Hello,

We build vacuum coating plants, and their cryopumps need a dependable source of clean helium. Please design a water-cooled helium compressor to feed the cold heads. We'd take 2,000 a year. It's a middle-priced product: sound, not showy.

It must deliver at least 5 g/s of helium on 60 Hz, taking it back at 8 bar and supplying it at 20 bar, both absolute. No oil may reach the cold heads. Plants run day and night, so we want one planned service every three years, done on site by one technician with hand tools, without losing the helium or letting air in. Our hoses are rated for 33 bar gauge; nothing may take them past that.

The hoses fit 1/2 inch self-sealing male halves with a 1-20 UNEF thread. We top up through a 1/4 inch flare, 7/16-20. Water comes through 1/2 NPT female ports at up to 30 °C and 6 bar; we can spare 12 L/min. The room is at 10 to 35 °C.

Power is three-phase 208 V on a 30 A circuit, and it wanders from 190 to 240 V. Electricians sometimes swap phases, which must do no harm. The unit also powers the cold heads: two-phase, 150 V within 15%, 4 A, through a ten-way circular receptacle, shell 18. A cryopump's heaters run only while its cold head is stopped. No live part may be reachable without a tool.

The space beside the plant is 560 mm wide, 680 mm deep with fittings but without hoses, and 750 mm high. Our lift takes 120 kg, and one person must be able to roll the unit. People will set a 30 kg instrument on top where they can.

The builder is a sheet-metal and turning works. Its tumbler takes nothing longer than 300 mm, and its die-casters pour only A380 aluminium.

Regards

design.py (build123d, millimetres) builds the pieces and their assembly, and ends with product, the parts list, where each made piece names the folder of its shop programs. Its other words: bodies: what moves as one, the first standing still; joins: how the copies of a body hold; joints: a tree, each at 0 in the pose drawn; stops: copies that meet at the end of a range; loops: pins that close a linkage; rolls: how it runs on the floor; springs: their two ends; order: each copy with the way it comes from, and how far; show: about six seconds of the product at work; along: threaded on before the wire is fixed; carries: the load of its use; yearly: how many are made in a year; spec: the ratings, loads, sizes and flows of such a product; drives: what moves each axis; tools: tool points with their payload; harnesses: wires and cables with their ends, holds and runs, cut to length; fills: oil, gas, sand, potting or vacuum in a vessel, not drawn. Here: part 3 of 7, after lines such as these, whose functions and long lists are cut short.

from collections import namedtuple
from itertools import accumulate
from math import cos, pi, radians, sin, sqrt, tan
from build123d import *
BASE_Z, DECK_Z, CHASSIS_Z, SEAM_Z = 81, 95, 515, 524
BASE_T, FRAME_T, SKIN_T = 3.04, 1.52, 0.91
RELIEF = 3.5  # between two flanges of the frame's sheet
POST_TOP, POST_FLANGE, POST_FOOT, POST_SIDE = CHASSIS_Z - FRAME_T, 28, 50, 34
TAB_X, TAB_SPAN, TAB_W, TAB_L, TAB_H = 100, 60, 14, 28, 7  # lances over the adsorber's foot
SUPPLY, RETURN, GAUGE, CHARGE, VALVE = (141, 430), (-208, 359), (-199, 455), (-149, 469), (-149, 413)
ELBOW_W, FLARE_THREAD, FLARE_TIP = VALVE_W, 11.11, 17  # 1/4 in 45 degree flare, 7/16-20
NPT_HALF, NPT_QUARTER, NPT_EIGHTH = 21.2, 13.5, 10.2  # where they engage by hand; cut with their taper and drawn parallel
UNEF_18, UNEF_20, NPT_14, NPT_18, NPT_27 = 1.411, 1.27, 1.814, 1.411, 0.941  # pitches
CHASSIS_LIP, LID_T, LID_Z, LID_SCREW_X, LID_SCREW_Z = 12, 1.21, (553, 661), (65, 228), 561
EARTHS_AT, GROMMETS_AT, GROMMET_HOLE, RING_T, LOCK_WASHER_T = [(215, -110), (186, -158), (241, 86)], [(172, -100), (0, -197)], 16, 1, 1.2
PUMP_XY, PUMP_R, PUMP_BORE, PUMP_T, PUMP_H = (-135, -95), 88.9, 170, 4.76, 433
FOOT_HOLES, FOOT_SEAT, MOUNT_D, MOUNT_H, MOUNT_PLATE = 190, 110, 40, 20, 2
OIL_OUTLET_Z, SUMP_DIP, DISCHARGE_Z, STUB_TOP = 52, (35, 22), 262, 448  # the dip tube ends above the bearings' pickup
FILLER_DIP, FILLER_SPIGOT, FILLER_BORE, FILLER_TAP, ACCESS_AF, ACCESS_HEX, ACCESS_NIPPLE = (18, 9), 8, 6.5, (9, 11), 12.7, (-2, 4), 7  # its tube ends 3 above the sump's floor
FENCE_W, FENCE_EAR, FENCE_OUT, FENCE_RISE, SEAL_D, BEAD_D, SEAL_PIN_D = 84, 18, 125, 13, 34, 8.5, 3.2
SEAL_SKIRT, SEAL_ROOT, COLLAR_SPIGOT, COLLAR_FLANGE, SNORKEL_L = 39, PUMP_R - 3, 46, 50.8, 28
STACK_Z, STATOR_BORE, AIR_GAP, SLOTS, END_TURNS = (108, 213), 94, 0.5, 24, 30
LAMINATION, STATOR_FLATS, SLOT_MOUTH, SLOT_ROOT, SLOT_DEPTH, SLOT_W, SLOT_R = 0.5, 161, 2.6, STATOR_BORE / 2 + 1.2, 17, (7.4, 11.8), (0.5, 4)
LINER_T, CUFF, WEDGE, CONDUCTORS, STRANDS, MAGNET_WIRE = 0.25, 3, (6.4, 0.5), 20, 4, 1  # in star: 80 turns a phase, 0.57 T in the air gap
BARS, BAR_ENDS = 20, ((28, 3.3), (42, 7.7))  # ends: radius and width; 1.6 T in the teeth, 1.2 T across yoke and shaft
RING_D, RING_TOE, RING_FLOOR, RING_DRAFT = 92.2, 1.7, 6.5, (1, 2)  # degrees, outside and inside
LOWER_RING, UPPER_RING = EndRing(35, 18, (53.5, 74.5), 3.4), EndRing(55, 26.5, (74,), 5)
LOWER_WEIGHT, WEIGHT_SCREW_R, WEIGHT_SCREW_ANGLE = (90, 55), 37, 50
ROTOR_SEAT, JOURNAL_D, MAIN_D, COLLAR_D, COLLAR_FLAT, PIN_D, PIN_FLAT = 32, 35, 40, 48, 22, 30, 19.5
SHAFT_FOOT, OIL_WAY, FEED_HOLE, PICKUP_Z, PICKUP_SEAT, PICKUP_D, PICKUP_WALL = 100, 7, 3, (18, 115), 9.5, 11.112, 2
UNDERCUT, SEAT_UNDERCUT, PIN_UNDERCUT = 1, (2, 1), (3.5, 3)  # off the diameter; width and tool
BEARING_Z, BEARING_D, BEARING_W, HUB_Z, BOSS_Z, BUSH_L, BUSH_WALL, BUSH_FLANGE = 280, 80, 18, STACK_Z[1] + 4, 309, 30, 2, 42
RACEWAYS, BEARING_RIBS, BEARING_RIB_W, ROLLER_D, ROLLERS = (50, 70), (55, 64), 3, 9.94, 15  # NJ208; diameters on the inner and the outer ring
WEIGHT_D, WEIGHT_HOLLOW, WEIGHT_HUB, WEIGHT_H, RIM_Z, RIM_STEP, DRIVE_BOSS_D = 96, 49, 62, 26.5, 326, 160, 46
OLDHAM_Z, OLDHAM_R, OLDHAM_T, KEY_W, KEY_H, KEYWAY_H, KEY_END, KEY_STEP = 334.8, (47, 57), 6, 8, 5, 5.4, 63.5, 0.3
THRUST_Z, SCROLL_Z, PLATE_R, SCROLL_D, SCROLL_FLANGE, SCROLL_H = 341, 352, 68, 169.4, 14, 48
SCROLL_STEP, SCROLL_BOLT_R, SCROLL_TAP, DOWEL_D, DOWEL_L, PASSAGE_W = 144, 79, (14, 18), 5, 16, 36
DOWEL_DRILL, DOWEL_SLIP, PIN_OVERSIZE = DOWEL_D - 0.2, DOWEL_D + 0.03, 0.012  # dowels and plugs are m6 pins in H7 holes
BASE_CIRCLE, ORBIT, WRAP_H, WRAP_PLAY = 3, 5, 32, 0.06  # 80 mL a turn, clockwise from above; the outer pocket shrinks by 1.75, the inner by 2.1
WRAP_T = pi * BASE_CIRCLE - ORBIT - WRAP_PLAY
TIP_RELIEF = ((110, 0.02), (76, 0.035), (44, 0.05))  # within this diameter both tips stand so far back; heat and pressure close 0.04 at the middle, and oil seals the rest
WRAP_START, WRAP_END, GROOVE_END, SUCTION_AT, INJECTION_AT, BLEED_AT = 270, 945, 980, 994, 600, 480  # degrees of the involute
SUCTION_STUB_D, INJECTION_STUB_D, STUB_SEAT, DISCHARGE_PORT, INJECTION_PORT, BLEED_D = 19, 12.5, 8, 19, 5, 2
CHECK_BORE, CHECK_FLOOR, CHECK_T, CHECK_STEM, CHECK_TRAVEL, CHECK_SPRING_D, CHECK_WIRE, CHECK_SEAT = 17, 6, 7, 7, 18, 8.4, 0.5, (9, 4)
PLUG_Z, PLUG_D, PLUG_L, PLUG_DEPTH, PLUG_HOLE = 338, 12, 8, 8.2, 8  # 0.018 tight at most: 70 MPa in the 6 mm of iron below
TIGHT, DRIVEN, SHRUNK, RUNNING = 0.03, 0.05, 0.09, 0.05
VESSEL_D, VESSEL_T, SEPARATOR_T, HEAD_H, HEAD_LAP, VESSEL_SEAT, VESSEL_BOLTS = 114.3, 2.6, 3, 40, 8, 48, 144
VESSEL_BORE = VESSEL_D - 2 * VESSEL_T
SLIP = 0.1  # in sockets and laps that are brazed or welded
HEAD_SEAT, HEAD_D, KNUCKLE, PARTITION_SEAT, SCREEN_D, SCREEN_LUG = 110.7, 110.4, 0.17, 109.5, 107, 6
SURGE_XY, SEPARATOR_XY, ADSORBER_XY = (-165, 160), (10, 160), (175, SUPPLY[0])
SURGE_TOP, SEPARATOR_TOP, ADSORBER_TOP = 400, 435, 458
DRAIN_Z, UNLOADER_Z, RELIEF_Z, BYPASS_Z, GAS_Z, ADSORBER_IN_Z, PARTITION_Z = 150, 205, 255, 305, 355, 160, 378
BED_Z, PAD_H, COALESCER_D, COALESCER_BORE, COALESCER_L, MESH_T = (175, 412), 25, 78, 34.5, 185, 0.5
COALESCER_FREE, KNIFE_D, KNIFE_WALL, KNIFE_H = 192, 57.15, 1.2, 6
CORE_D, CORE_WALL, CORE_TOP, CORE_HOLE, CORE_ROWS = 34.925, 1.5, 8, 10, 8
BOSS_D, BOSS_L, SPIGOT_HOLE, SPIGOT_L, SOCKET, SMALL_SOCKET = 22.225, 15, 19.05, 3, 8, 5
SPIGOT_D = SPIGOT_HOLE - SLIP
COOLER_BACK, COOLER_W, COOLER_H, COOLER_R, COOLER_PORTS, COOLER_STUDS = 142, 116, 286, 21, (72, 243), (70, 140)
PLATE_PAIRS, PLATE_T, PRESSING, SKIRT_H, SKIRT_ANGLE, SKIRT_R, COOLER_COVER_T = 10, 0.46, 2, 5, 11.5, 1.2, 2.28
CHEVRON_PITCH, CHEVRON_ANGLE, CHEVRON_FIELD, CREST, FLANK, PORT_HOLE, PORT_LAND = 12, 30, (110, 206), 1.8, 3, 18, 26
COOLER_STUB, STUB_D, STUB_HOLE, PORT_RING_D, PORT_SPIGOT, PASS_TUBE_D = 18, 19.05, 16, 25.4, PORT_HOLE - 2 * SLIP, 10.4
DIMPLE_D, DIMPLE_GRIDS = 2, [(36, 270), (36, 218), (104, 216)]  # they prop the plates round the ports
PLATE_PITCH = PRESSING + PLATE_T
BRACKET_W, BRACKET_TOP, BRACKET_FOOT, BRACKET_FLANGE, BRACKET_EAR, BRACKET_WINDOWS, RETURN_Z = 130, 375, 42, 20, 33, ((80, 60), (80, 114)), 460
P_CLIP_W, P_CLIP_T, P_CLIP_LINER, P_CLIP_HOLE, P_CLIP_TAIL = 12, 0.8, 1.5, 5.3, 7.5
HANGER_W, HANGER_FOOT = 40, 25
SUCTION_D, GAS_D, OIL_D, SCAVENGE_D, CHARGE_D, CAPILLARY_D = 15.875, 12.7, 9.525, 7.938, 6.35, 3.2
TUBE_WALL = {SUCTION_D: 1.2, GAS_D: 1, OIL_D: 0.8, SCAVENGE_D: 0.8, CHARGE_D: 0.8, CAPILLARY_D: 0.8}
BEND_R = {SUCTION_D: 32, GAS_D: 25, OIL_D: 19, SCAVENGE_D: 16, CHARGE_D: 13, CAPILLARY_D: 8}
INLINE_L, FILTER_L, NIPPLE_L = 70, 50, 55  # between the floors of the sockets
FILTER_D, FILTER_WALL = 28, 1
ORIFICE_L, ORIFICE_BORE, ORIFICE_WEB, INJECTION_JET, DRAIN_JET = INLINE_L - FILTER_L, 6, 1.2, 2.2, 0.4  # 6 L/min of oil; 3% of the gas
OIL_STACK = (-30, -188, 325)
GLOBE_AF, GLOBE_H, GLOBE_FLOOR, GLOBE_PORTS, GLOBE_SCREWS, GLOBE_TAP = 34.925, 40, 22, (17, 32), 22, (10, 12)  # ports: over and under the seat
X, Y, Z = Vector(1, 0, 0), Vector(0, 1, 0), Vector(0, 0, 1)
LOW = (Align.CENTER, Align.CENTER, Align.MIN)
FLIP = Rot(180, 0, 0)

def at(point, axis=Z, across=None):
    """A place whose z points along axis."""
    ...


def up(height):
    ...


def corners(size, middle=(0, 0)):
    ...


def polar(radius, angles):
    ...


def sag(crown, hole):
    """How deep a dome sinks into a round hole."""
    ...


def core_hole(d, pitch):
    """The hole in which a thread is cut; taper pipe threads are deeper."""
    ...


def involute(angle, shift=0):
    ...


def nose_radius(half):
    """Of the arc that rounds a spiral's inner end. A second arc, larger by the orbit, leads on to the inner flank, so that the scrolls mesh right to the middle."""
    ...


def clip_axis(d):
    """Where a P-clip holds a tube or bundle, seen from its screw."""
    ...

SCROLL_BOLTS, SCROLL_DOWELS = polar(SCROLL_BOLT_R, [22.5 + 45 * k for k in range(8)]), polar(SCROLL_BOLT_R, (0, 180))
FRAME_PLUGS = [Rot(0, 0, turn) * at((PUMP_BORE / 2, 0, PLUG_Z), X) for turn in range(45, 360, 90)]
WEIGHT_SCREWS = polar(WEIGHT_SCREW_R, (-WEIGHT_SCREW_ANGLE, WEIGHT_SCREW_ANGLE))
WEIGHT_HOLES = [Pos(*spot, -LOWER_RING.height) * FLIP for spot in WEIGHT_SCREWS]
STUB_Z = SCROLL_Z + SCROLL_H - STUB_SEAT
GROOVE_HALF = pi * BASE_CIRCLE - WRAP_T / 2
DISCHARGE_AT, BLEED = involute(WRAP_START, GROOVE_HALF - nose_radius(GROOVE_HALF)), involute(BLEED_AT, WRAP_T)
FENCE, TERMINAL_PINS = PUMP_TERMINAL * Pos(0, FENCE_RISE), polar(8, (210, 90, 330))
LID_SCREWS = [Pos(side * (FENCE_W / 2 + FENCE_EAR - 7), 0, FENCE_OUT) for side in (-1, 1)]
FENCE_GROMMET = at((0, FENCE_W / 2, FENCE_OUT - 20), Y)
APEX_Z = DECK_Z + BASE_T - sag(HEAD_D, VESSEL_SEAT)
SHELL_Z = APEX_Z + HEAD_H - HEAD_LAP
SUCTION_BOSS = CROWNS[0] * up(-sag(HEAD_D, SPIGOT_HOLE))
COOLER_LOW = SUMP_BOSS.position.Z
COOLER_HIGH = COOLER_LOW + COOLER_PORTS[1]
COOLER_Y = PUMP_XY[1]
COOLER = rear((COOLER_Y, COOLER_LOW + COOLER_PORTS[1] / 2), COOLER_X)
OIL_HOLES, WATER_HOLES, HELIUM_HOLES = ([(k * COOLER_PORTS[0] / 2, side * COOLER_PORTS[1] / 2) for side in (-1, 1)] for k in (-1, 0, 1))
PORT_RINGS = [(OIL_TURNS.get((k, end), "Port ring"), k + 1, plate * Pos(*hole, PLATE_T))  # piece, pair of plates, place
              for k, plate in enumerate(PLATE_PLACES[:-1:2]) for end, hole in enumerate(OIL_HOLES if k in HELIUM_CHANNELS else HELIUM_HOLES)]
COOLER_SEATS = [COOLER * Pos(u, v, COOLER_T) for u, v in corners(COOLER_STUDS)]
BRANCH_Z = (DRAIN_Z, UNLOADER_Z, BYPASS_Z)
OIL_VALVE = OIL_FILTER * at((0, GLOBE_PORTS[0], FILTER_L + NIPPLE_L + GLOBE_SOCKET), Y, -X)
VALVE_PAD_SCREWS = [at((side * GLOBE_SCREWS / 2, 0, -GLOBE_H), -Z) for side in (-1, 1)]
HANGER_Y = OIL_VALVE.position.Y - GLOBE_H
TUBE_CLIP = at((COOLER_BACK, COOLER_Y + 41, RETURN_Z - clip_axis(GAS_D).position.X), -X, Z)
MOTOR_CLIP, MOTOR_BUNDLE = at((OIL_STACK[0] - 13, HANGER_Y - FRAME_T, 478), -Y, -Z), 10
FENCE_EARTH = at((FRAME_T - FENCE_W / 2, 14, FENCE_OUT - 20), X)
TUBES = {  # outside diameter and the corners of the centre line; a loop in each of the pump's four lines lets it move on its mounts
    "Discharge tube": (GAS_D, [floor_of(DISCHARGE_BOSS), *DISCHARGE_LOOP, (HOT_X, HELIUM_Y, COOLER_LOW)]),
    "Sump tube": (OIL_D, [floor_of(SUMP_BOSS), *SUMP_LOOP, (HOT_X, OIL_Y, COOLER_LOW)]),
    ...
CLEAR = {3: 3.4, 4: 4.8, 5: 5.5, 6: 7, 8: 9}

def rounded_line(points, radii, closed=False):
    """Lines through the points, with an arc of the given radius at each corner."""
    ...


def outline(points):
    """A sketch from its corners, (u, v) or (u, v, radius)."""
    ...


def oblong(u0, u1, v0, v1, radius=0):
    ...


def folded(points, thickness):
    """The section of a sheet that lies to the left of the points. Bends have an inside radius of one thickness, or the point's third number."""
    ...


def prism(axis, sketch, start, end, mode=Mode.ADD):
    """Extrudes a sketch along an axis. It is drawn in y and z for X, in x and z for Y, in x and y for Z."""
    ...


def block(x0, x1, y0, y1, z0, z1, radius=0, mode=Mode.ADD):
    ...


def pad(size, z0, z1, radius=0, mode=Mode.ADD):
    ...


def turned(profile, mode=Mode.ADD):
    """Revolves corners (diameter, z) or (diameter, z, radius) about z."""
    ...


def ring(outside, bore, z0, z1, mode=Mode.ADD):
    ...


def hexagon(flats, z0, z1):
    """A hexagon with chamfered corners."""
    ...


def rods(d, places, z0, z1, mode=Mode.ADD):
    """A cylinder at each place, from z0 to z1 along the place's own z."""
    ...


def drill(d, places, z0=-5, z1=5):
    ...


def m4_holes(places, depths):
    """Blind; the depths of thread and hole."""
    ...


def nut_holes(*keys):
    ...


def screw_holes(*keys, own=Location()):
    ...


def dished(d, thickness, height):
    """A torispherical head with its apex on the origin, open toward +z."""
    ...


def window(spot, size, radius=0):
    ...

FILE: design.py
def make_pump_foot():
    tip, waist = FOOT_HOLES / 2 + 19, 74
    arm = [Vector(waist, 0), Vector(tip, tip - 34), Vector(tip, tip), Vector(tip - 34, tip)]
    with BuildPart() as foot:
        prism(Z, outline([(*tuple(p.rotate(Axis.Z, a))[:2], radius) for a in range(0, 360, 90) for p, radius in zip(arm, (60, 30, 18, 30))]), 0, PUMP_T)
        drill(FOOT_SEAT, [(0, 0)])
        drill(CLEAR[8], corners((FOOT_HOLES, FOOT_HOLES)))
    return foot.part


def make_mount_plate():
    with BuildPart() as plate:
        turned([(0, MOUNT_PLATE), (MOUNT_D - 0.6, MOUNT_PLATE), (MOUNT_D - 0.6, 0), (8, 0), (8, -19), (6, -20), (0, -20)])
    return plate.part


def make_mount_rubber():
    with BuildPart() as rubber:
        ring(MOUNT_D, 0, MOUNT_PLATE, MOUNT_H - MOUNT_PLATE)
    return rubber.part


STACK_H = STACK_Z[1] - STACK_Z[0]
SLOT_PLACES = [Rot(0, 0, 360 * k / SLOTS) for k in range(SLOTS)]
WEIGHT_TAP, WEIGHT_CORE = (8.5, LOWER_RING.height - RING_FLOOR), 10  # thread and hole; how deep the hole is cast


def slot_corners(lining=0):
    """Of the slot on +x, with the radii that a lining leaves."""
    half = [(x, -width / 2, radius - lining) for x, width, radius in zip((SLOT_ROOT, SLOT_ROOT + SLOT_DEPTH), SLOT_W, SLOT_R)]
    return half + [(x, -y, radius) for x, y, radius in half[::-1]]


def make_stator_core(stock=0):
    """Stock lies on the two diameters that are ground."""
    with BuildPart() as core:
        with BuildSketch():
            Circle((PUMP_BORE + SHRUNK) / 2 + stock)
            RegularPolygon(STATOR_FLATS / 2, 6, major_radius=False, mode=Mode.INTERSECT)  # six flats let 6.8 L/min of cold oil run down
            Circle(STATOR_BORE / 2 - stock, mode=Mode.SUBTRACT)
            with Locations(*SLOT_PLACES):
                add(outline(slot_corners()), mode=Mode.SUBTRACT)
            with PolarLocations(STATOR_BORE / 2, SLOTS):
                Rectangle(6, SLOT_MOUTH, mode=Mode.SUBTRACT)
        extrude(amount=STACK_H)
    return core.part


def make_slot_liner():
    """A U whose legs end at the wedge."""
    leg, half = SLOT_ROOT + WEDGE[1], (SLOT_W[0] + (SLOT_W[1] - SLOT_W[0]) * WEDGE[1] / SLOT_DEPTH) / 2
    with BuildPart() as liner:
        prism(Z, folded([(leg, -half), *slot_corners(LINER_T)[1:3], (leg, half)], LINER_T), -CUFF, STACK_H + CUFF)
    return liner.part


def make_slot_wedge():
    with BuildPart() as wedge:
        block(SLOT_ROOT, SLOT_ROOT + WEDGE[1], -WEDGE[0] / 2, WEDGE[0] / 2, -CUFF, STACK_H + CUFF)
    return wedge.part


def make_stator_winding():
    """All three phases, with their laced end turns."""
    inside, outside = STATOR_BORE + 2.6, 144
    with BuildSketch() as conductors:
        add(outline(slot_corners()))
        offset(amount=-LINER_T)
        split(bisect_by=Plane.YZ.offset(SLOT_ROOT + WEDGE[1]))
    with BuildPart() as winding:
        extrude([place * conductors.sketch.face() for place in [up(-CUFF) * slot for slot in SLOT_PLACES]], amount=STACK_H + 2 * CUFF, dir=Z)
        for face, crown in ((-CUFF, -END_TURNS), (STACK_H + CUFF, STACK_H + END_TURNS)):
            turned([(inside, face), (outside, face, 6), (outside, crown, 10), (inside, crown, 10)])
    return winding.part


def rotor_bars():
    """Pear-shaped, so that the teeth between them are parallel."""
    (root, narrow), (tip, wide) = BAR_ENDS
    lean = (wide - narrow) / 2 / (tip - root)
    ends = [[Vector(radius - lean * d / 2, side * sqrt(1 - lean**2) * d / 2) for side in (-1, 1)] for radius, d in BAR_ENDS]
    with BuildSketch(mode=Mode.PRIVATE) as bar:
        with BuildLine():
            ThreePointArc(ends[0][0], (root - narrow / 2, 0), ends[0][1])
            ThreePointArc(ends[1][0], (tip + wide / 2, 0), ends[1][1])
            for inner, outer in zip(*ends):
                Line(inner, outer)
        make_face()
    return [Rot(0, 0, 360 * k / BARS) * bar.sketch.face() for k in range(BARS)]


def make_rotor_core(stock=0):
    with BuildPart() as core:
        ring(STATOR_BORE - 2 * (AIR_GAP - stock), ROTOR_SEAT - 2 * stock, 0, STACK_H)
        extrude(rotor_bars(), amount=STACK_H, dir=Z, mode=Mode.SUBTRACT)
    return core.part

def make_rotor_cage(tapped=True):
    """Die-cast through the core. The upper end ring runs round the frame's hub; its toe covers the bars' roots. Grooves core both rings"""
    with BuildPart() as cage:
        extrude(rotor_bars(), amount=STACK_H, dir=Z)
        for (bore, height, grooves, sole), face, way in ((LOWER_RING, 0, -1), (UPPER_RING, STACK_H, 1)):
            crown, floor, (outer, inner) = face + way * height, face + way * RING_FLOOR, (2 * height * tan(radians(angle)) for angle in RING_DRAFT)
            foot = [(bore, face + RING_TOE), (bore - 2 * RING_TOE, face)] if way > 0 else [(bore, face)]
            turned([(RING_D, face), (RING_D - outer, crown, 1), (bore + inner, crown, 1), *foot])
            for d in grooves:
                turned([(d + sole + 0.8 * inner, crown), (d + sole, floor, 1.2), (d - sole, floor, 1.2), (d - sole - 0.8 * inner, crown)], Mode.SUBTRACT)
        with Locations(*WEIGHT_HOLES), Locations(up(-WEIGHT_TAP[1])):
            Cone(4.5, 4, WEIGHT_TAP[1], align=LOW)
        with Locations(*WEIGHT_HOLES), Locations(up(-WEIGHT_CORE)):
            Cone(1.25, 1.6, WEIGHT_CORE, align=LOW, mode=Mode.SUBTRACT)
        if tapped:
            m4_holes(WEIGHT_HOLES, WEIGHT_TAP)
    return cage.part


def make_lower_weight():
    with BuildPart() as weight:
        ring(*LOWER_WEIGHT, 0, BASE_T)
        split(bisect_by=Plane.YZ, keep=Keep.TOP)
        drill(CLEAR[4], WEIGHT_SCREWS)
    return weight.part


COLLAR_Z, SHAFT_TOP, FEED_Z = (BEARING_Z + BEARING_W, BOSS_Z - 0.5), BOSS_Z + BUSH_L, HUB_Z + BUSH_L / 2
WEIGHT_HUB_H = COLLAR_Z[1] - COLLAR_Z[0] - 1
Land = namedtuple("Land", "d start end")
ROTOR_LAND, LOWER_LAND = Land(ROTOR_SEAT + DRIVEN, SHAFT_FOOT + 4, STACK_Z[1]), Land(JOURNAL_D - RUNNING, HUB_Z - 2, HUB_Z + BUSH_L + 2)
MAIN_LAND, COLLAR_LAND, PIN_LAND = Land(MAIN_D + 0.015, BEARING_Z, COLLAR_Z[0]), Land(COLLAR_D + DRIVEN, *COLLAR_Z), Land(PIN_D - RUNNING, COLLAR_Z[1], SHAFT_TOP)


def weight_bore(stock=0):
    with BuildSketch(mode=Mode.PRIVATE) as bore:
        Circle(COLLAR_D / 2 - stock)
        split(bisect_by=Plane.YZ.offset(COLLAR_FLAT + SLIP - stock), keep=Keep.BOTTOM)
    return bore.sketch


def make_upper_weight(stock=0):
    with BuildPart() as weight:
        ring(WEIGHT_D, WEIGHT_HOLLOW, 0, WEIGHT_H)
        split(bisect_by=Plane.YZ, keep=Keep.BOTTOM)
        ring(WEIGHT_HUB, 0, 0, WEIGHT_HUB_H)
        prism(Z, weight_bore(stock), 0, WEIGHT_H, Mode.SUBTRACT)
    return weight.part


def shaft_outline(stock=0):
    """From the foot to the collar; stock lies on the lands that are ground."""
    rotor, lower, main, collar = (land._replace(d=land.d + stock) for land in (ROTOR_LAND, LOWER_LAND, MAIN_LAND, COLLAR_LAND))
    waist = JOURNAL_D - 1
    return [(0, SHAFT_FOOT), (ROTOR_SEAT - 2, SHAFT_FOOT), (rotor.d, rotor.start + 2 * stock), (rotor.d, rotor.end), (waist, rotor.end), (lower.d, lower.start + 2 * stock),
            (lower.d, lower.end - 2 * stock), (waist, lower.end + 2), (waist, main.start - 8), (MAIN_D - 1, main.start - 2), (main.d, main.start + 2 * stock), (main.d, main.end),
            (collar.d, collar.start), (collar.d, collar.end), (0, collar.end)]


def make_crankshaft():
    """Heights are the pump's. Pin, journals and the collar's face are case hardened and ground. The shell's pressure drives oil up the bore to both bushes."""
    def undercut(land, start, width, tip):
        turned([(land.d + tip, start), (land.d + tip, start + width), (land.d - UNDERCUT, start + width, tip / 2), (land.d - UNDERCUT, start, tip / 2)], Mode.SUBTRACT)

    with BuildPart() as pin:
        turned([(0, PIN_LAND.start), (PIN_LAND.d, PIN_LAND.start), (PIN_LAND.d, SHAFT_TOP - 1), (PIN_LAND.d - 2, SHAFT_TOP), (0, SHAFT_TOP)])
        undercut(PIN_LAND, PIN_LAND.start, *PIN_UNDERCUT)
    with BuildPart() as shaft:
        turned(shaft_outline())
        add(Pos(ORBIT, 0) * pin.part)
        for land in (ROTOR_LAND, MAIN_LAND):
            undercut(land, land.end - SEAT_UNDERCUT[0], *SEAT_UNDERCUT)
        for flat, land in ((COLLAR_FLAT, COLLAR_LAND), (PIN_FLAT, PIN_LAND)):  # the pin's flat carries oil down its bush
            block(flat, COLLAR_D, -COLLAR_D, COLLAR_D, land.start, land.end, mode=Mode.SUBTRACT)
        drill(OIL_WAY, [(0, 0)], SHAFT_FOOT, SHAFT_TOP)
        drill(PICKUP_SEAT, [(0, 0)], SHAFT_FOOT, PICKUP_Z[1])
        drill(FEED_HOLE, [at((0, 0, FEED_Z), X)], 0, JOURNAL_D)
    return shaft.part


def make_pickup_tube():
    """Its shoulder meets the shaft's foot."""
    bore, spigot, top = PICKUP_D - 2 * PICKUP_WALL, PICKUP_SEAT + 0.07, PICKUP_Z[1] - SHAFT_FOOT - 1
    with BuildPart() as pickup:
        turned([(bore, PICKUP_Z[0] - SHAFT_FOOT), (PICKUP_D, PICKUP_Z[0] - SHAFT_FOOT), (PICKUP_D, 0), (spigot, 0), (spigot, top - 1.5), (spigot - 0.8, top), (bore, top)])
    return pickup.part


def make_bearing_outer_ring():
    """The bearing is separable: its rollers stay between this ring's two ribs."""
    raceway, rib, low, high = RACEWAYS[1], BEARING_RIBS[1], BEARING_RIB_W, BEARING_W - BEARING_RIB_W
    with BuildPart() as outer:
        turned([(rib, 0), (BEARING_D, 0, 1.1), (BEARING_D, BEARING_W, 1.1), (rib, BEARING_W), (rib, high), (raceway, high), (raceway, low), (rib, low)])
        rods(ROLLER_D, polar(sum(RACEWAYS) / 4, range(0, 360, 360 // ROLLERS)), low, high)
    return outer.part


def make_bearing_inner_ring():
    """Its chamfer leads it in between the rollers, and its one rib rests on their ends."""
    raceway, rib, under = RACEWAYS[0], BEARING_RIBS[0], BEARING_W - BEARING_RIB_W + RUNNING
    with BuildPart() as inner:
        turned([(MAIN_D, 0), (raceway - 1, 0), (raceway, 2), (raceway, under), (rib, under), (rib, BEARING_W), (MAIN_D, BEARING_W)])
    return inner.part


def bush(bore):
    with BuildPart() as sleeve:
        ring(bore + 2 * BUSH_WALL, bore, 0, BUSH_L)
    return sleeve.part


def make_lower_bush():
    return bush(JOURNAL_D)


def make_drive_bush():
    """Its flange takes the shaft's lift, 65 N, on the collar's ground face."""
    sleeve = bush(PIN_D)
    with BuildPart() as flanged:
        add(sleeve)
        ring(BUSH_FLANGE, PIN_D, 0, BUSH_WALL)
        fillet(flanged.edges().group_by(Axis.Z)[0].sort_by(SortBy.RADIUS)[0], BUSH_WALL)
    return flanged.part


def gas_passages():
    """Notches that lead the gas down past fixed scroll and bearing frame."""
    return [Rot(0, 0, turn) * oblong(-PASSAGE_W / 2, PASSAGE_W / 2, SCROLL_BOLT_R, SCROLL_BOLT_R + 16, 7) for turn in (0, 180)]


def keyways(start, end, turn):
    """A pair of slots for the Oldham ring's keys, between two radii."""
    with BuildSketch(mode=Mode.PRIVATE) as slots:
        with PolarLocations((start + end) / 2, 2, turn):
            SlotCenterToCenter(end - start, KEY_W)
    return slots.faces()


KEY_REACH = (OLDHAM_R[0] - ORBIT - 0.5, OLDHAM_R[1] + ORBIT + 0.5)
FRAME_KEYWAYS, SCROLL_KEYWAYS = (KEY_REACH[0], KEY_END + ORBIT + 0.5, 0), (KEY_REACH[0], PLATE_R + KEY_W, 90)
BUSH_SEAT, DRIVE_SEAT, BEARING_SEAT, PLATE_ROOM = JOURNAL_D + 2 * BUSH_WALL, PIN_D + 2 * BUSH_WALL, BEARING_D - 0.02, 2 * (PLATE_R + ORBIT) + 1
FRAME_SKIN = [(50, HUB_Z), (56, 270, 6), (94, 272, 5), (96, 289, 3), (114, 291, 4), (118, 320, 5), (RIM_STEP, 322)]
FRAME_INSIDE = [(PLATE_ROOM, SCROLL_Z), (PLATE_ROOM, THRUST_Z), (2 * KEY_REACH[1], THRUST_Z), (2 * KEY_REACH[1], OLDHAM_Z), (WEIGHT_D + 4, OLDHAM_Z), (WEIGHT_D + 4, COLLAR_Z[0]),
                (BEARING_SEAT + 1, COLLAR_Z[0]), (BEARING_SEAT, COLLAR_Z[0] - 1), (BEARING_SEAT, BEARING_Z), (66, BEARING_Z), (66, BEARING_Z - 3), (BUSH_SEAT + 1, BEARING_Z - 3),
                (BUSH_SEAT, BEARING_Z - 4), (BUSH_SEAT, HUB_Z + 1), (BUSH_SEAT + 1, HUB_Z)]
FRAME_RIM = [(RIM_STEP, RIM_Z), (PUMP_BORE - 0.4, RIM_Z), (PUMP_BORE + SHRUNK, RIM_Z + 1), (PUMP_BORE + SHRUNK, SCROLL_Z)]


def make_bearing_frame():
    """Heights are the pump's. Its hollow is the back-pressure chamber, so it has no drain: the oil leaves by the orbiting scroll's bleed hole."""
    with BuildPart() as frame:
        turned([*FRAME_SKIN, *FRAME_RIM, *FRAME_INSIDE])
        for slot in keyways(*FRAME_KEYWAYS):
            prism(Z, slot, OLDHAM_Z - KEYWAY_H, SCROLL_Z, Mode.SUBTRACT)
        for notch in gas_passages():
            prism(Z, notch, COLLAR_Z[0], SCROLL_Z, Mode.SUBTRACT)
        for d, depth in zip((6, core_hole(6, 1)), SCROLL_TAP):
            drill(d, SCROLL_BOLTS, SCROLL_Z - depth, SCROLL_Z)
        for d, depth in ((DOWEL_D, DOWEL_L / 2), (DOWEL_DRILL, DOWEL_L / 2 + 2)):
            drill(d, SCROLL_DOWELS, SCROLL_Z - depth, SCROLL_Z)
        drill(PLUG_D, FRAME_PLUGS, -PLUG_DEPTH, 1)
    return frame.part


def make_oldham_ring():
    """The lower keys reach out past the ring, so that 8.5 mm of each stays in its keyway."""
    outside, bore, reach, width, top = 2 * OLDHAM_R[1], 2 * OLDHAM_R[0], 2 * KEY_END, KEY_W - RUNNING, OLDHAM_T + KEY_H
    with BuildPart() as oldham:
        pad((reach, width), -KEY_H, 0)
        pad((outside + 2, outside + 2), 0, OLDHAM_T)
        pad((width, outside), OLDHAM_T, top)
        turned([(bore, -KEY_H), (reach, -KEY_H), (reach, -KEY_STEP), (outside, -KEY_STEP), (outside, top), (bore, top)], Mode.INTERSECT)
    return oldham.part


def spiral(end, half):
    """The band between two involutes, half to each side of the centre line, with a round outer end."""
    def flank(start, shift):
        steps = round((end - start) / 10)
        angles = [start + (end - start) * k / steps for k in range(steps + 1)]
        return Edge.make_spline([involute(a, shift) for a in angles], [heading(a) * (BASE_CIRCLE * radians(a) + shift) for a in (start, end)], parameters=[radians(a) for a in angles], scale=False)

    def heading(angle):
        return X.rotate(Axis.Z, angle)

    outer, inner, radius = flank(WRAP_START, half), flank(WRAP_START + 180, -half), nose_radius(half)
    centre = involute(WRAP_START, half - radius)
    turn = centre - centre.normalized() * radius
    return Face(Wire([outer, Edge.make_tangent_arc(outer @ 1, heading(end), inner @ 1), inner,
                      Edge.make_tangent_arc(inner @ 0, heading(WRAP_START), turn), Edge.make_tangent_arc(outer @ 0, -heading(WRAP_START), turn)]))


def relieve_tip(face):
    """Steps down toward the hot middle, so that the thrust lies on the fixed scroll's outer land alone."""
    for d, depth in TIP_RELIEF:
        drill(d, [face], -depth, 1)


PLATE_BACK, BOSS_END = THRUST_Z - SCROLL_Z, BOSS_Z + BUSH_WALL - SCROLL_Z
DRIVE_BORE = [(DRIVE_SEAT + 1, BOSS_END), (DRIVE_SEAT, BOSS_END + 1), (DRIVE_SEAT, PLATE_BACK), (0, PLATE_BACK)]
SCROLL_SKIN = [(SCROLL_STEP, SCROLL_FLANGE + 2.5), (136, SCROLL_FLANGE + 2.5, 3), (133, SCROLL_H)]


def make_orbiting_scroll():
    """z = 0 is the face of the fixed scroll."""
    with BuildPart() as scroll:
        turned([(0, -RUNNING), (2 * PLATE_R, -RUNNING), (2 * PLATE_R, PLATE_BACK), (DRIVE_BOSS_D, PLATE_BACK, 2), (DRIVE_BOSS_D, BOSS_END), *DRIVE_BORE])
        prism(Z, spiral(WRAP_END, WRAP_T / 2), -RUNNING, WRAP_H - RUNNING)
        relieve_tip(up(WRAP_H - RUNNING))
        for slot in keyways(*SCROLL_KEYWAYS):
            prism(Z, slot, PLATE_BACK, PLATE_BACK + KEYWAY_H, Mode.SUBTRACT)
        drill(BLEED_D, [BLEED], PLATE_BACK, 0)  # feeds the back pressure, 15 bar, which holds the scroll up with 4 kN to spare
    return scroll.part


def make_fixed_scroll():
    inlet, injection, seat = involute(SUCTION_AT), involute(INJECTION_AT), SCROLL_H - STUB_SEAT
    with BuildPart() as scroll:
        turned([(0, 0), (SCROLL_D, 0), (SCROLL_D, SCROLL_FLANGE), (SCROLL_STEP, SCROLL_FLANGE), *SCROLL_SKIN, (0, SCROLL_H)])
        prism(Z, spiral(GROOVE_END, GROOVE_HALF), 0, WRAP_H, Mode.SUBTRACT)
        relieve_tip(FLIP)
        for d, place, floor in ((DISCHARGE_PORT, DISCHARGE_AT, WRAP_H), (INJECTION_PORT, injection, WRAP_H), (INJECTION_STUB_D, injection, seat),
                                (SUCTION_STUB_D, inlet, seat), (CHECK_BORE, inlet, CHECK_FLOOR), (CHECK_SEAT[0], inlet, CHECK_SEAT[1])):
            drill(d, [place], floor, SCROLL_H)
        for notch in gas_passages():
            prism(Z, notch, 0, SCROLL_FLANGE, Mode.SUBTRACT)
        drill(CLEAR[6], SCROLL_BOLTS, 0, SCROLL_FLANGE)
        drill(DOWEL_SLIP, SCROLL_DOWELS, 0, SCROLL_FLANGE)
    return scroll.part


CHECK_ROOM = SCROLL_H - STUB_SEAT - CHECK_SEAT[1]


def make_check_disc():
    """It shuts against the suction stub, at z = 0, so that the pump can't run backward when it stops."""
    d, tail = CHECK_BORE - SLIP, CHECK_TRAVEL - CHECK_ROOM
    with BuildPart() as disc:
        turned([(0, tail), (CHECK_STEM - 1, tail), (CHECK_STEM, tail + 1), (CHECK_STEM, -CHECK_T), (d, -CHECK_T), (d, 0), (0, 0)])
    return disc.part


def make_check_spring():
    with BuildPart() as spring:
        ring(CHECK_SPRING_D, CHECK_SPRING_D - 2 * CHECK_WIRE, 0, CHECK_ROOM - CHECK_T)
    return spring.part


def pump_stub(d, tube):
    length, bore = STUB_TOP - STUB_Z, round(tube - 2)
    with BuildPart() as stub:
        turned([(bore, 0), (d - 1, 0), (d + TIGHT, 1), (d + TIGHT, length), (tube + SLIP, length), (tube + SLIP, length - SOCKET), (bore, length - SOCKET)])
    return stub.part


def make_suction_stub():
    return pump_stub(SUCTION_STUB_D, SUCTION_D)


def make_injection_stub():
    return pump_stub(INJECTION_STUB_D, OIL_D)


def on_skirt(d):
    """A corner on the terminal's 45 degree flare."""
    return d, SEAL_ROOT - (d - SEAL_D) / 2


def make_terminal_collar():
    """It goes in from inside, and gives the terminal a round seat in place of a flat coined in the shell"""
    flange, mouth, room = round(PUMP_R - PUMP_T - sag(PUMP_R - PUMP_T, COLLAR_FLANGE), 1), PUMP_R + 2, SEAL_SKIRT + 1
    with BuildPart() as collar:
        turned([(room, flange - 2.5), (COLLAR_FLANGE, flange - 2.5), (COLLAR_FLANGE, flange), (COLLAR_SPIGOT, flange), (COLLAR_SPIGOT, mouth),
                (SEAL_D + 2 * SLIP, mouth), on_skirt(SEAL_D + 2 * SLIP), on_skirt(room)])
    return collar.part


def make_sealed_terminal():
    """Origin on the pump's axis, as for collar, beads, pins, fence and lid. The pressure holds its flared skirt on the collar's seat."""
    with BuildPart() as terminal:
        turned([(0, PUMP_R - 7), (SEAL_SKIRT, PUMP_R - 7), on_skirt(SEAL_SKIRT), on_skirt(SEAL_D), (SEAL_D, PUMP_R + 2), (0, PUMP_R + 2)])
        drill(BEAD_D, TERMINAL_PINS, 0, FENCE_OUT)
    return terminal.part


def make_terminal_bead():
    with BuildPart() as bead:
        turned([(SEAL_PIN_D, PUMP_R - 11), (BEAD_D, PUMP_R - 11, 1.5), (BEAD_D, PUMP_R + 6, 1.5), (SEAL_PIN_D, PUMP_R + 6)])
    return bead.part


def make_terminal_pin():
    with BuildPart() as pin:
        ring(SEAL_PIN_D, 0, PUMP_R - 18, PUMP_R + 14)
    return pin.part


def make_terminal_fence():
    half, bend = FENCE_W / 2, 2 * FRAME_T
    with BuildPart() as fence:
        prism(Z, folded([(half, -half), (half, half), (-half, half), (-half, -half)], FRAME_T), sqrt(PUMP_R**2 - (half - FRAME_T)**2), FENCE_OUT - RELIEF)
        for side in (-1, 1):
            prism(Y, folded([(side * (half + FENCE_EAR), FENCE_OUT), (side * (half - FRAME_T), FENCE_OUT), (side * (half - FRAME_T), PUMP_R)][::side], FRAME_T), -half, half - bend - 1)
        drill(2 * PUMP_R, [at((0, 0, 0), Y)], -FENCE_W, FENCE_W)
        drill(GROMMET_HOLE, [FENCE_GROMMET])
        drill(5, [FENCE_EARTH])
        drill(2.8, LID_SCREWS)
    return fence.part


def make_terminal_lid():
    half, top = FENCE_W / 2, FENCE_OUT + LID_T
    with BuildPart() as lid:
        block(-half - FENCE_EAR, half + FENCE_EAR, RELIEF - half, half, FENCE_OUT, top, 4)
        prism(X, folded([(0, top), (-half, top), (-half, PUMP_R - 8)], LID_T), 4.5 - half, half - 4.5)
        drill(2 * PUMP_R + 2, [at((0, 0, 0), Y)], -FENCE_W, FENCE_W)
        drill(4, LID_SCREWS)
    return lid.part


# ---------------------------------------------------------------- vessels and cooler
VESSEL_PORTS = {  # top of the shell; height and way of each port
    "Surge shell": (SURGE_TOP, [(z, -Y) for z in (*BRANCH_Z, RELIEF_Z, GAS_Z)]),
    "Separator shell": (SEPARATOR_TOP, [(z, -Y) for z in (*BRANCH_Z, RELIEF_Z, GAS_Z, COOLER_HIGH)]),
    "Adsorber shell": (ADSORBER_TOP, [(ADSORBER_IN_Z, -Y), (SUPPLY[1], X)]),
}


def vessel_wall(name):
    return SEPARATOR_T if name == "Separator shell" else VESSEL_T


def vessel_seats(name):
    """The bored steps of the lower and the upper end, from the mouth inward. The separator's partition has a step of its own."""
    length = round(VESSEL_PORTS[name][0] - SHELL_Z, 2)
    lower, upper = ([(HEAD_SEAT + 1, mouth), (HEAD_SEAT, mouth + way), (HEAD_SEAT, mouth + way * HEAD_LAP)] for mouth, way in ((0, 1), (length, -1)))
    if name == "Separator shell":
        upper += [(PARTITION_SEAT, length - HEAD_LAP), (PARTITION_SEAT, round(PARTITION_Z - SHELL_Z, 2))]
    return [[*seat, (VESSEL_D - 2 * vessel_wall(name), seat[-1][1])] for seat in (lower, upper)]


def vessel_shell(name):
    ports, (lower, upper) = VESSEL_PORTS[name][1], vessel_seats(name)
    with BuildPart() as shell:
        turned([(VESSEL_D, upper[0][1]), (VESSEL_D, 0), *lower, *upper[::-1]])
        drill(SPIGOT_HOLE, [at((0, 0, z - SHELL_Z), way) for z, way in ports], 0, VESSEL_D)
    return shell.part


def make_surge_shell():
    return vessel_shell("Surge shell")


def make_separator_shell():
    return vessel_shell("Separator shell")


def make_adsorber_shell():
    return vessel_shell("Adsorber shell")


def make_plain_head():
    with BuildPart() as head:
        dished(HEAD_D, BASE_T, HEAD_H)
    return head.part


def make_ported_head():
    with BuildPart() as head:
        dished(HEAD_D, BASE_T, HEAD_H)
        drill(SPIGOT_HOLE, [(0, 0)])
    return head.part


def make_vessel_foot():
    tip = VESSEL_BOLTS / 2 + 10
    ear = [(32, -35, 20), (tip, -14, 8), (tip, 14, 8), (32, 35, 20)]
    with BuildPart() as foot:
        prism(Z, outline([(side * x, side * y, radius) for side in (1, -1) for x, y, radius in ear]), 0, BASE_T)
        drill(VESSEL_SEAT, [(0, 0)])
        drill(CLEAR[6], [(side * VESSEL_BOLTS / 2, 0) for side in (-1, 1)])
    return foot.part


def make_adsorber_foot():
    toe, heel = TAB_X + 10 - ADSORBER_XY[0], VESSEL_BOLTS / 2 + 10
    with BuildPart() as foot:
        prism(Z, outline([(toe, -45, 6), (40, -45, 20), (heel, -14, 8), (heel, 14, 8), (40, 45, 20), (toe, 45, 6)]), 0, BASE_T)
        drill(VESSEL_SEAT, [(0, 0)])
        drill(CLEAR[6], [(VESSEL_BOLTS / 2, 0)])
    return foot.part


def boss(*bore, spigot=SPIGOT_L):
    """A boss with its shoulder on z = 0; bore: the inside, from the mouth down."""
    with BuildPart() as part:
        turned([(SPIGOT_D, -spigot), (SPIGOT_D, 0), (BOSS_D, 0), (BOSS_D, BOSS_L - 1), (BOSS_D - 2, BOSS_L), *bore])
    return part.part


def socket(tube, mouth=BOSS_L):
    return [(tube + SLIP, mouth), (tube + SLIP, mouth - SOCKET), (round(tube - 2), mouth - SOCKET)]


def make_gas_boss():
    return boss(*socket(GAS_D), (round(GAS_D - 2), -SPIGOT_L))


def make_discharge_boss():
    """It reaches into the pump, past the oil that runs down the wall."""
    return boss(*socket(GAS_D), (round(GAS_D - 2), -SNORKEL_L), spigot=SNORKEL_L)


def make_oil_boss():
    return boss(*socket(OIL_D), (round(OIL_D - 2), -SPIGOT_L))


DIP_TOP = 4  # in the suction boss


def make_suction_boss():
    return boss(*socket(SUCTION_D), (round(SUCTION_D - 2), DIP_TOP), (SUCTION_D + SLIP, DIP_TOP), (SUCTION_D + SLIP, -SPIGOT_L))


def make_relief_boss():  # 1/4 NPT
    return boss((NPT_QUARTER, BOSS_L), (NPT_QUARTER, -SPIGOT_L))


def make_filler_boss():  # 1/8 NPT
    minor, (thread_end, floor) = core_hole(NPT_EIGHTH, NPT_27), (BOSS_L - depth for depth in FILLER_TAP)
    return boss((NPT_EIGHTH, BOSS_L), (NPT_EIGHTH, thread_end), (minor, thread_end), (minor, floor), (FILLER_BORE, floor), (FILLER_BORE, -FILLER_SPIGOT), spigot=FILLER_SPIGOT)


ACCESS_SCREW = (ACCESS_HEX[0] - 2 - ACCESS_NIPPLE, ACCESS_HEX[0] - 2)


def make_access_valve():  # 1/8 NPT to 1/4 in 45 degree flare
    """The evacuated pump draws its oil in here, and the gas charge drives it out again."""
    foot, (under, over) = ACCESS_SCREW[0], ACCESS_HEX
    with BuildPart() as valve:
        turned([(FLARE_BORE, under), (NPT_EIGHTH, under), (NPT_EIGHTH, foot + 1), (NPT_EIGHTH - 2, foot), (FLARE_BORE, foot)])
        hexagon(ACCESS_AF, under, over)
        flare(over)
        ring(FLARE_BORE, 1.8, FLARE_TIP - 6, FLARE_TIP, Mode.SUBTRACT)
    return valve.part


def make_dip_tube():
    with BuildPart() as dip:
        ring(SUCTION_D, SUCTION_D - 2 * TUBE_WALL[SUCTION_D], round(APEX_Z + 12 - SUCTION_BOSS.position.Z), DIP_TOP)
    return dip.part


def make_partition():
    with BuildPart() as partition:
        ring(PARTITION_SEAT - 2 * SLIP, round(CORE_D + 2 * SLIP, 1), 0, BASE_T)
    return partition.part


CORE_HOLES = [up(-COALESCER_L * (row + 0.5) / CORE_ROWS) * Rot(0, 0, 90 * k + 45 * row) * at((CORE_D / 2, 0, 0), X) for row in range(CORE_ROWS) for k in range(4)]


def make_coalescer_core():
    """The gas comes down it and leaves outward through the fibre. z = 0 is the partition's underside."""
    with BuildPart() as core:
        ring(CORE_D, CORE_D - 2 * CORE_WALL, -COALESCER_L, CORE_TOP)
        drill(CORE_HOLE, CORE_HOLES)
    return core.part


def make_coalescer():
    """It grips the core. Cap and partition are pressed 7 mm on to it while they are welded, and each sinks a knife ring into its end."""
    with BuildPart() as fibre:
        ring(COALESCER_D, COALESCER_BORE, -COALESCER_L - 0.5, 0.5)  # nearly as squeezed
    return fibre.part


def make_knife_ring():
    return washer(KNIFE_D - 2 * KNIFE_WALL, KNIFE_D, KNIFE_H)


def make_coalescer_screen():
    with BuildPart() as screen:
        ring(COALESCER_D + 2 * MESH_T, COALESCER_D, -COALESCER_L, 0)
    return screen.part


def make_coalescer_cap():
    with BuildPart() as cap:
        ring(COALESCER_D + 4, 0, 0, FRAME_T)
    return cap.part


def make_bed_screen():
    """Three lugs centre it in the shell."""
    with BuildPart() as screen:
        with BuildSketch():
            Circle(SCREEN_D / 2)
            with PolarLocations((VESSEL_BORE - SCREEN_LUG) / 2 - SLIP, 3):
                Circle(SCREEN_LUG / 2)
            for row in range(1, 5):
                with PolarLocations(11 * row, 6 * row):
                    Circle(3, mode=Mode.SUBTRACT)
        extrude(amount=FRAME_T)
    return screen.part


def make_screen_post():
    """It stands in the lower head and carries the bed. z = 0 is the screen's underside."""
    foot = APEX_Z + BASE_T + sag(HEAD_D - BASE_T, SUCTION_D)
    with BuildPart() as post:
        ring(SUCTION_D, SUCTION_D - 2 * TUBE_WALL[SUCTION_D], round(foot - BED_Z[0] + FRAME_T, 1), 0)
    return post.part


def make_bed_pad():
    with BuildPart() as felt:
        ring(VESSEL_BORE + 1, 0, 0, PAD_H)  # squeezed into the shell, so that no gas gets round it
    return felt.part


def make_charcoal():
    with BuildPart() as bed:
        ring(VESSEL_BORE, 0, 0, BED_Z[1] - BED_Z[0] - 2 * PAD_H)
    return bed.part


def plate_form(skin, lands, way, dimples, skirt=SKIRT_H):
    """What lies under a cooler plate's lower face (skin 0) or upper face (skin PLATE_T): a tapered pan with raised lands and dimples, and chevrons that point one way along y."""
    lean, slant, grown = radians(SKIRT_ANGLE), radians(CHEVRON_ANGLE), skin * (sqrt(FLANK**2 + PRESSING**2) - FLANK) / PRESSING
    flare = skin / cos(lean) + skirt * tan(lean)

    def bank(crest, stretch=1):
        top, root = ((crest / 2 + grown + flank) * stretch for flank in (0, FLANK))
        return outline([(-root, skin), (root, skin), (top, skin + PRESSING), (-top, skin + PRESSING)])

    with BuildPart(mode=Mode.PRIVATE) as form:
        if way:
            ridge = Plane.YZ * bank(CREST, 1 / cos(slant))
            with GridLocations(0, CHEVRON_PITCH, 1, 2 * (COOLER_H // (2 * CHEVRON_PITCH)) + 1):
                add(Solid.extrude(ridge, Vector(1, -way * tan(slant)) * (COOLER_W / 2)))
            for axis, side in zip((Y, X), CHEVRON_FIELD):
                prism(axis, bank(side - 2 * FLANK), -COOLER_H, COOLER_H, Mode.INTERSECT)
            mirror(about=Plane.YZ)
            for middle, d in [*((land, PORT_LAND) for land in lands), *((dimple, DIMPLE_D) for dimple in dimples)]:
                with Locations((*middle, skin)):
                    Cone(d / 2 + grown + FLANK, d / 2 + grown, PRESSING, align=LOW)
        pan = Solid.extrude_taper(up(-skirt) * window((0, 0), (COOLER_W + 2 * flare, COOLER_H + 2 * flare), COOLER_R + flare), Z * (skirt + skin), SKIRT_ANGLE)
        add(pan.fillet(SKIRT_R + skin, pan.edges().group_by(Axis.Z)[-1]))
    return form.part


COOLER_PLATES = {  # raised lands, way of the chevrons, dimples, holes
    "Hot plate": (WATER_HOLES, 1, [], OIL_HOLES + WATER_HOLES + HELIUM_HOLES),
    "Water plate": (OIL_HOLES + HELIUM_HOLES, -1, [dimple for grid in DIMPLE_GRIDS for dimple in corners(grid)], OIL_HOLES + WATER_HOLES + HELIUM_HOLES),
    "Sealing plate": ([], 0, [], WATER_HOLES),
}


def cooler_plate(name):
    """Named after what flows over it. Its lands meet the next plate and shut their ports off; the skirts nest. Nothing flows between the first plate and its cover."""
    *pressing, holes = COOLER_PLATES[name]
    with BuildPart() as plate:
        add(plate_form(PLATE_T, *pressing))
        add(plate_form(0, *pressing), mode=Mode.SUBTRACT)
        drill(PORT_HOLE, holes)
    return plate.part


def make_hot_plate():
    return cooler_plate("Hot plate")


def make_water_plate():
    return cooler_plate("Water plate")


def make_sealing_plate():
    return cooler_plate("Sealing plate")


def port_ring(bore):
    with BuildPart() as spacer:
        turned([(bore, -0.3), (PORT_SPIGOT, -0.3), (PORT_SPIGOT, 0), (PORT_RING_D, 0), (PORT_RING_D, 2 * PRESSING), (bore, 2 * PRESSING)])
    return spacer.part


def make_port_ring():
    """A pair of them keeps the helium out of one hot channel, and the oil out of the next."""
    return port_ring(STUB_HOLE)


def make_blind_ring():
    """It shuts the lower oil port behind the first pass."""
    return port_ring(0)


def make_pass_ring():
    """It shuts the upper oil port behind the second pass, round the long stub."""
    return port_ring(PASS_TUBE_D + SLIP)


def cooler_cover(holes):
    with BuildPart() as cover:
        pad((COOLER_W - 2 * SKIRT_R, COOLER_H - 2 * SKIRT_R), 0, COOLER_COVER_T, COOLER_R - SKIRT_R)
        drill(STUB_HOLE, holes)
    return cover.part


def make_cooler_front():
    return cooler_cover(OIL_HOLES + HELIUM_HOLES)


def make_cooler_back():
    return cooler_cover(WATER_HOLES)


def cooler_stub(tube):
    with BuildPart() as stub:
        turned([(STUB_HOLE - SLIP, -2), (STUB_HOLE - SLIP, 0), (STUB_D, 0), (STUB_D, COOLER_STUB), *socket(tube, COOLER_STUB), (round(tube - 2), -2)])
    return stub.part


def make_large_stub():
    return cooler_stub(GAS_D)


def make_small_stub():
    return cooler_stub(OIL_D)

def make_long_stub():
    """Its nose fetches the cooled oil from the last pass."""
    pair = next(n for piece, n, place in PORT_RINGS if piece == "Pass ring")
    stub, bore, tip = cooler_stub(OIL_D), round(OIL_D - 2), -round(COOLER_COVER_T + 2 * pair * PLATE_PITCH)
    with BuildPart() as long_stub:
        add(stub)
        turned([(bore, tip), (PASS_TUBE_D - 0.8, tip), (PASS_TUBE_D, tip + 0.7), (PASS_TUBE_D, 0), (bore, 0)])
    return long_stub.part


def make_cooler_bracket():
    face, left, right, gap = COOLER_BACK, COOLER_Y - BRACKET_W / 2, COOLER_Y + BRACKET_W / 2, 2 * BASE_T + 1
    ear, tip = right - gap - BRACKET_EAR, TUBE_CLIP.position.Z + 10
    with BuildPart() as bracket:
        prism(Y, folded([(face, BRACKET_TOP), (face, DECK_Z), (face + BRACKET_FOOT, DECK_Z)], BASE_T), left + gap, right - gap)
        prism(Z, folded([(face + BRACKET_FLANGE, right), (face, right), (face, left), (face + BRACKET_FLANGE, left)], BASE_T), DECK_Z + gap, BRACKET_TOP)
        prism(X, outline([(ear, DECK_Z + gap), (ear + BRACKET_EAR, DECK_Z + gap), (ear + BRACKET_EAR, tip, 6), (ear, tip, 6)]), face, face + BASE_T)
        nut_holes("tube clip")
        drill(CLEAR[6], COOLER_SEATS)
        for z, size in zip((COOLER_LOW, COOLER.position.Z), BRACKET_WINDOWS):
            prism(X, window((COOLER_Y, round(z)), size, 10), face, face + BASE_T, Mode.SUBTRACT)
        screw_holes("cooler")
    return bracket.part


def make_valve_hanger():
    """It carries the oil valve, and the filter under it, from the left rail."""
    low = round(OIL_VALVE.position.Z - GLOBE_AF / 2)
    with BuildPart() as hanger:
        prism(X, folded([(HANGER_Y, low), (HANGER_Y, POST_TOP), (HANGER_Y - HANGER_FOOT, POST_TOP)], FRAME_T), OIL_STACK[0] - 3 - HANGER_W / 2, OIL_STACK[0] - 3 + HANGER_W / 2)
        drill(CLEAR[4], [OIL_VALVE * seat for seat in VALVE_PAD_SCREWS])
        nut_holes("hanger", "motor clip")
    return hanger.part


def clip_band(d):
    """A P-clip, drawn closed. Origin under its screw."""
    axis, lap = clip_axis(d).position, 2 * P_CLIP_T
    with BuildPart() as band:
        rods(2 * axis.Z, [at(axis, Y)], -P_CLIP_W / 2, P_CLIP_W / 2)
        prism(Z, outline([(axis.X, -P_CLIP_W / 2), (6, -P_CLIP_W / 2, 5), (6, P_CLIP_W / 2, 5), (axis.X, P_CLIP_W / 2)]), 0, lap)
        drill(d + 2 * P_CLIP_LINER, [at(axis, Y)], -P_CLIP_W, P_CLIP_W)
        block(axis.X, P_CLIP_W, -P_CLIP_W, P_CLIP_W, P_CLIP_T - 0.02, P_CLIP_T + 0.02, mode=Mode.SUBTRACT)
        drill(P_CLIP_HOLE, [(0, 0)], 0, lap)
    return band.part


def clip_liner(d):
    axis, half = [at(clip_axis(d).position, Y)], P_CLIP_W / 2 + 1.2
    with BuildPart() as liner:
        rods(d + 2 * P_CLIP_LINER, axis, -half, half)
        drill(d - 0.3, axis, -half, half)
    return liner.part


def make_tube_clip():
    return clip_band(GAS_D)


def make_tube_clip_liner():
    return clip_liner(GAS_D)


def make_cable_clip():
    return clip_band(MOTOR_BUNDLE)


def make_cable_clip_liner():
    return clip_liner(MOTOR_BUNDLE)


# ---------------------------------------------------------------- tubes and what lies in them
def bent_tube(name):
    """Origin at its first end."""
    d, route = TUBES[name]
    points = [Vector(p) - Vector(route[0]) for p in route]
    with BuildPart() as tube:
        with BuildSketch(Plane(points[0], z_dir=points[1])):
            Circle(d / 2)
            Circle(d / 2 - TUBE_WALL[d], mode=Mode.SUBTRACT)
        sweep(path=rounded_line(points, [0, *[BEND_R[d]] * (len(points) - 2), 0]))
    return tube.part


def make_discharge_tube():
    return bent_tube("Discharge tube")


def make_sump_tube():
    return bent_tube("Sump tube")


def make_cooled_gas_tube():
    return bent_tube("Cooled gas tube")


def make_clean_gas_tube():
    return bent_tube("Clean gas tube")


def make_return_tube():
    return bent_tube("Return tube")


def make_suction_tube():
    return bent_tube("Suction tube")


def make_cooled_oil_tube():
    return bent_tube("Cooled oil tube")


def make_injection_tube():
    return bent_tube("Injection tube")


def make_water_inlet_tube():
    return bent_tube("Water inlet tube")


def make_water_outlet_tube():
    return bent_tube("Water outlet tube")


def make_charge_tube():
    return bent_tube("Charge tube")


def make_link_tube():
    return bent_tube("Link tube")


def make_gauge_tube():
    return bent_tube("Gauge tube")


def make_branch_tube():
    return bent_tube("Branch tube")


def make_high_side_tube():
    return bent_tube("High side tube")


def make_low_side_tube():
    return bent_tube("Low side tube")


def make_scavenge_tube():
    return bent_tube("Scavenge tube")


def make_sump_dip_tube():
    return bent_tube("Sump dip tube")


def make_filler_tube():
    return bent_tube("Filler tube")


def make_oil_nipple():
    return bent_tube("Oil nipple")


def make_oil_filter():
    """A spun shell between two braze sockets, whose floors lie at z = 0 and FILTER_L."""
    neck, room = OIL_D + 2.5, FILTER_D - 2 * FILTER_WALL
    half = [(room, 9), (round(OIL_D - 2), 4.4), *socket(OIL_D, SOCKET)[:0:-1], (OIL_D + SLIP, -SOCKET), (neck, -SOCKET), (neck, 4), (FILTER_D, 8, 2)]
    with BuildPart() as strainer:
        turned(half + [(p[0], FILTER_L - p[1], *p[2:]) for p in half[::-1]])
    return strainer.part


def make_filter_screen():
    """A gauze cone whose rim sits in the shell."""
    rim, tip = FILTER_D - 2 * FILTER_WALL, FILTER_L - 10
    with BuildPart() as gauze:
        turned([(rim - 2 * MESH_T, 9), (rim, 9), (rim, 13), (8, tip), (0, tip), (0, tip - MESH_T), (8 - MESH_T, tip - MESH_T), (rim - 2 * MESH_T, 13)])
    return gauze.part


def orifice(hole):
    with BuildPart() as jet:
        turned([(hole, 0), (OIL_D, 0), (OIL_D, 12), (GAS_D, 13.5), (GAS_D, ORIFICE_L + SOCKET), *socket(OIL_D, ORIFICE_L + SOCKET)[:2], (ORIFICE_BORE, ORIFICE_L), (ORIFICE_BORE, ORIFICE_WEB), (hole, ORIFICE_WEB)])
    return jet.part


def make_injection_orifice():
    return orifice(INJECTION_JET)


def make_drain_orifice():
    return orifice(DRAIN_JET)


CLIP_T, CLIP_W, SWITCH_D, SWITCH_AXIS = 0.5, 19, 15, [at((0, 0, 0), X)]
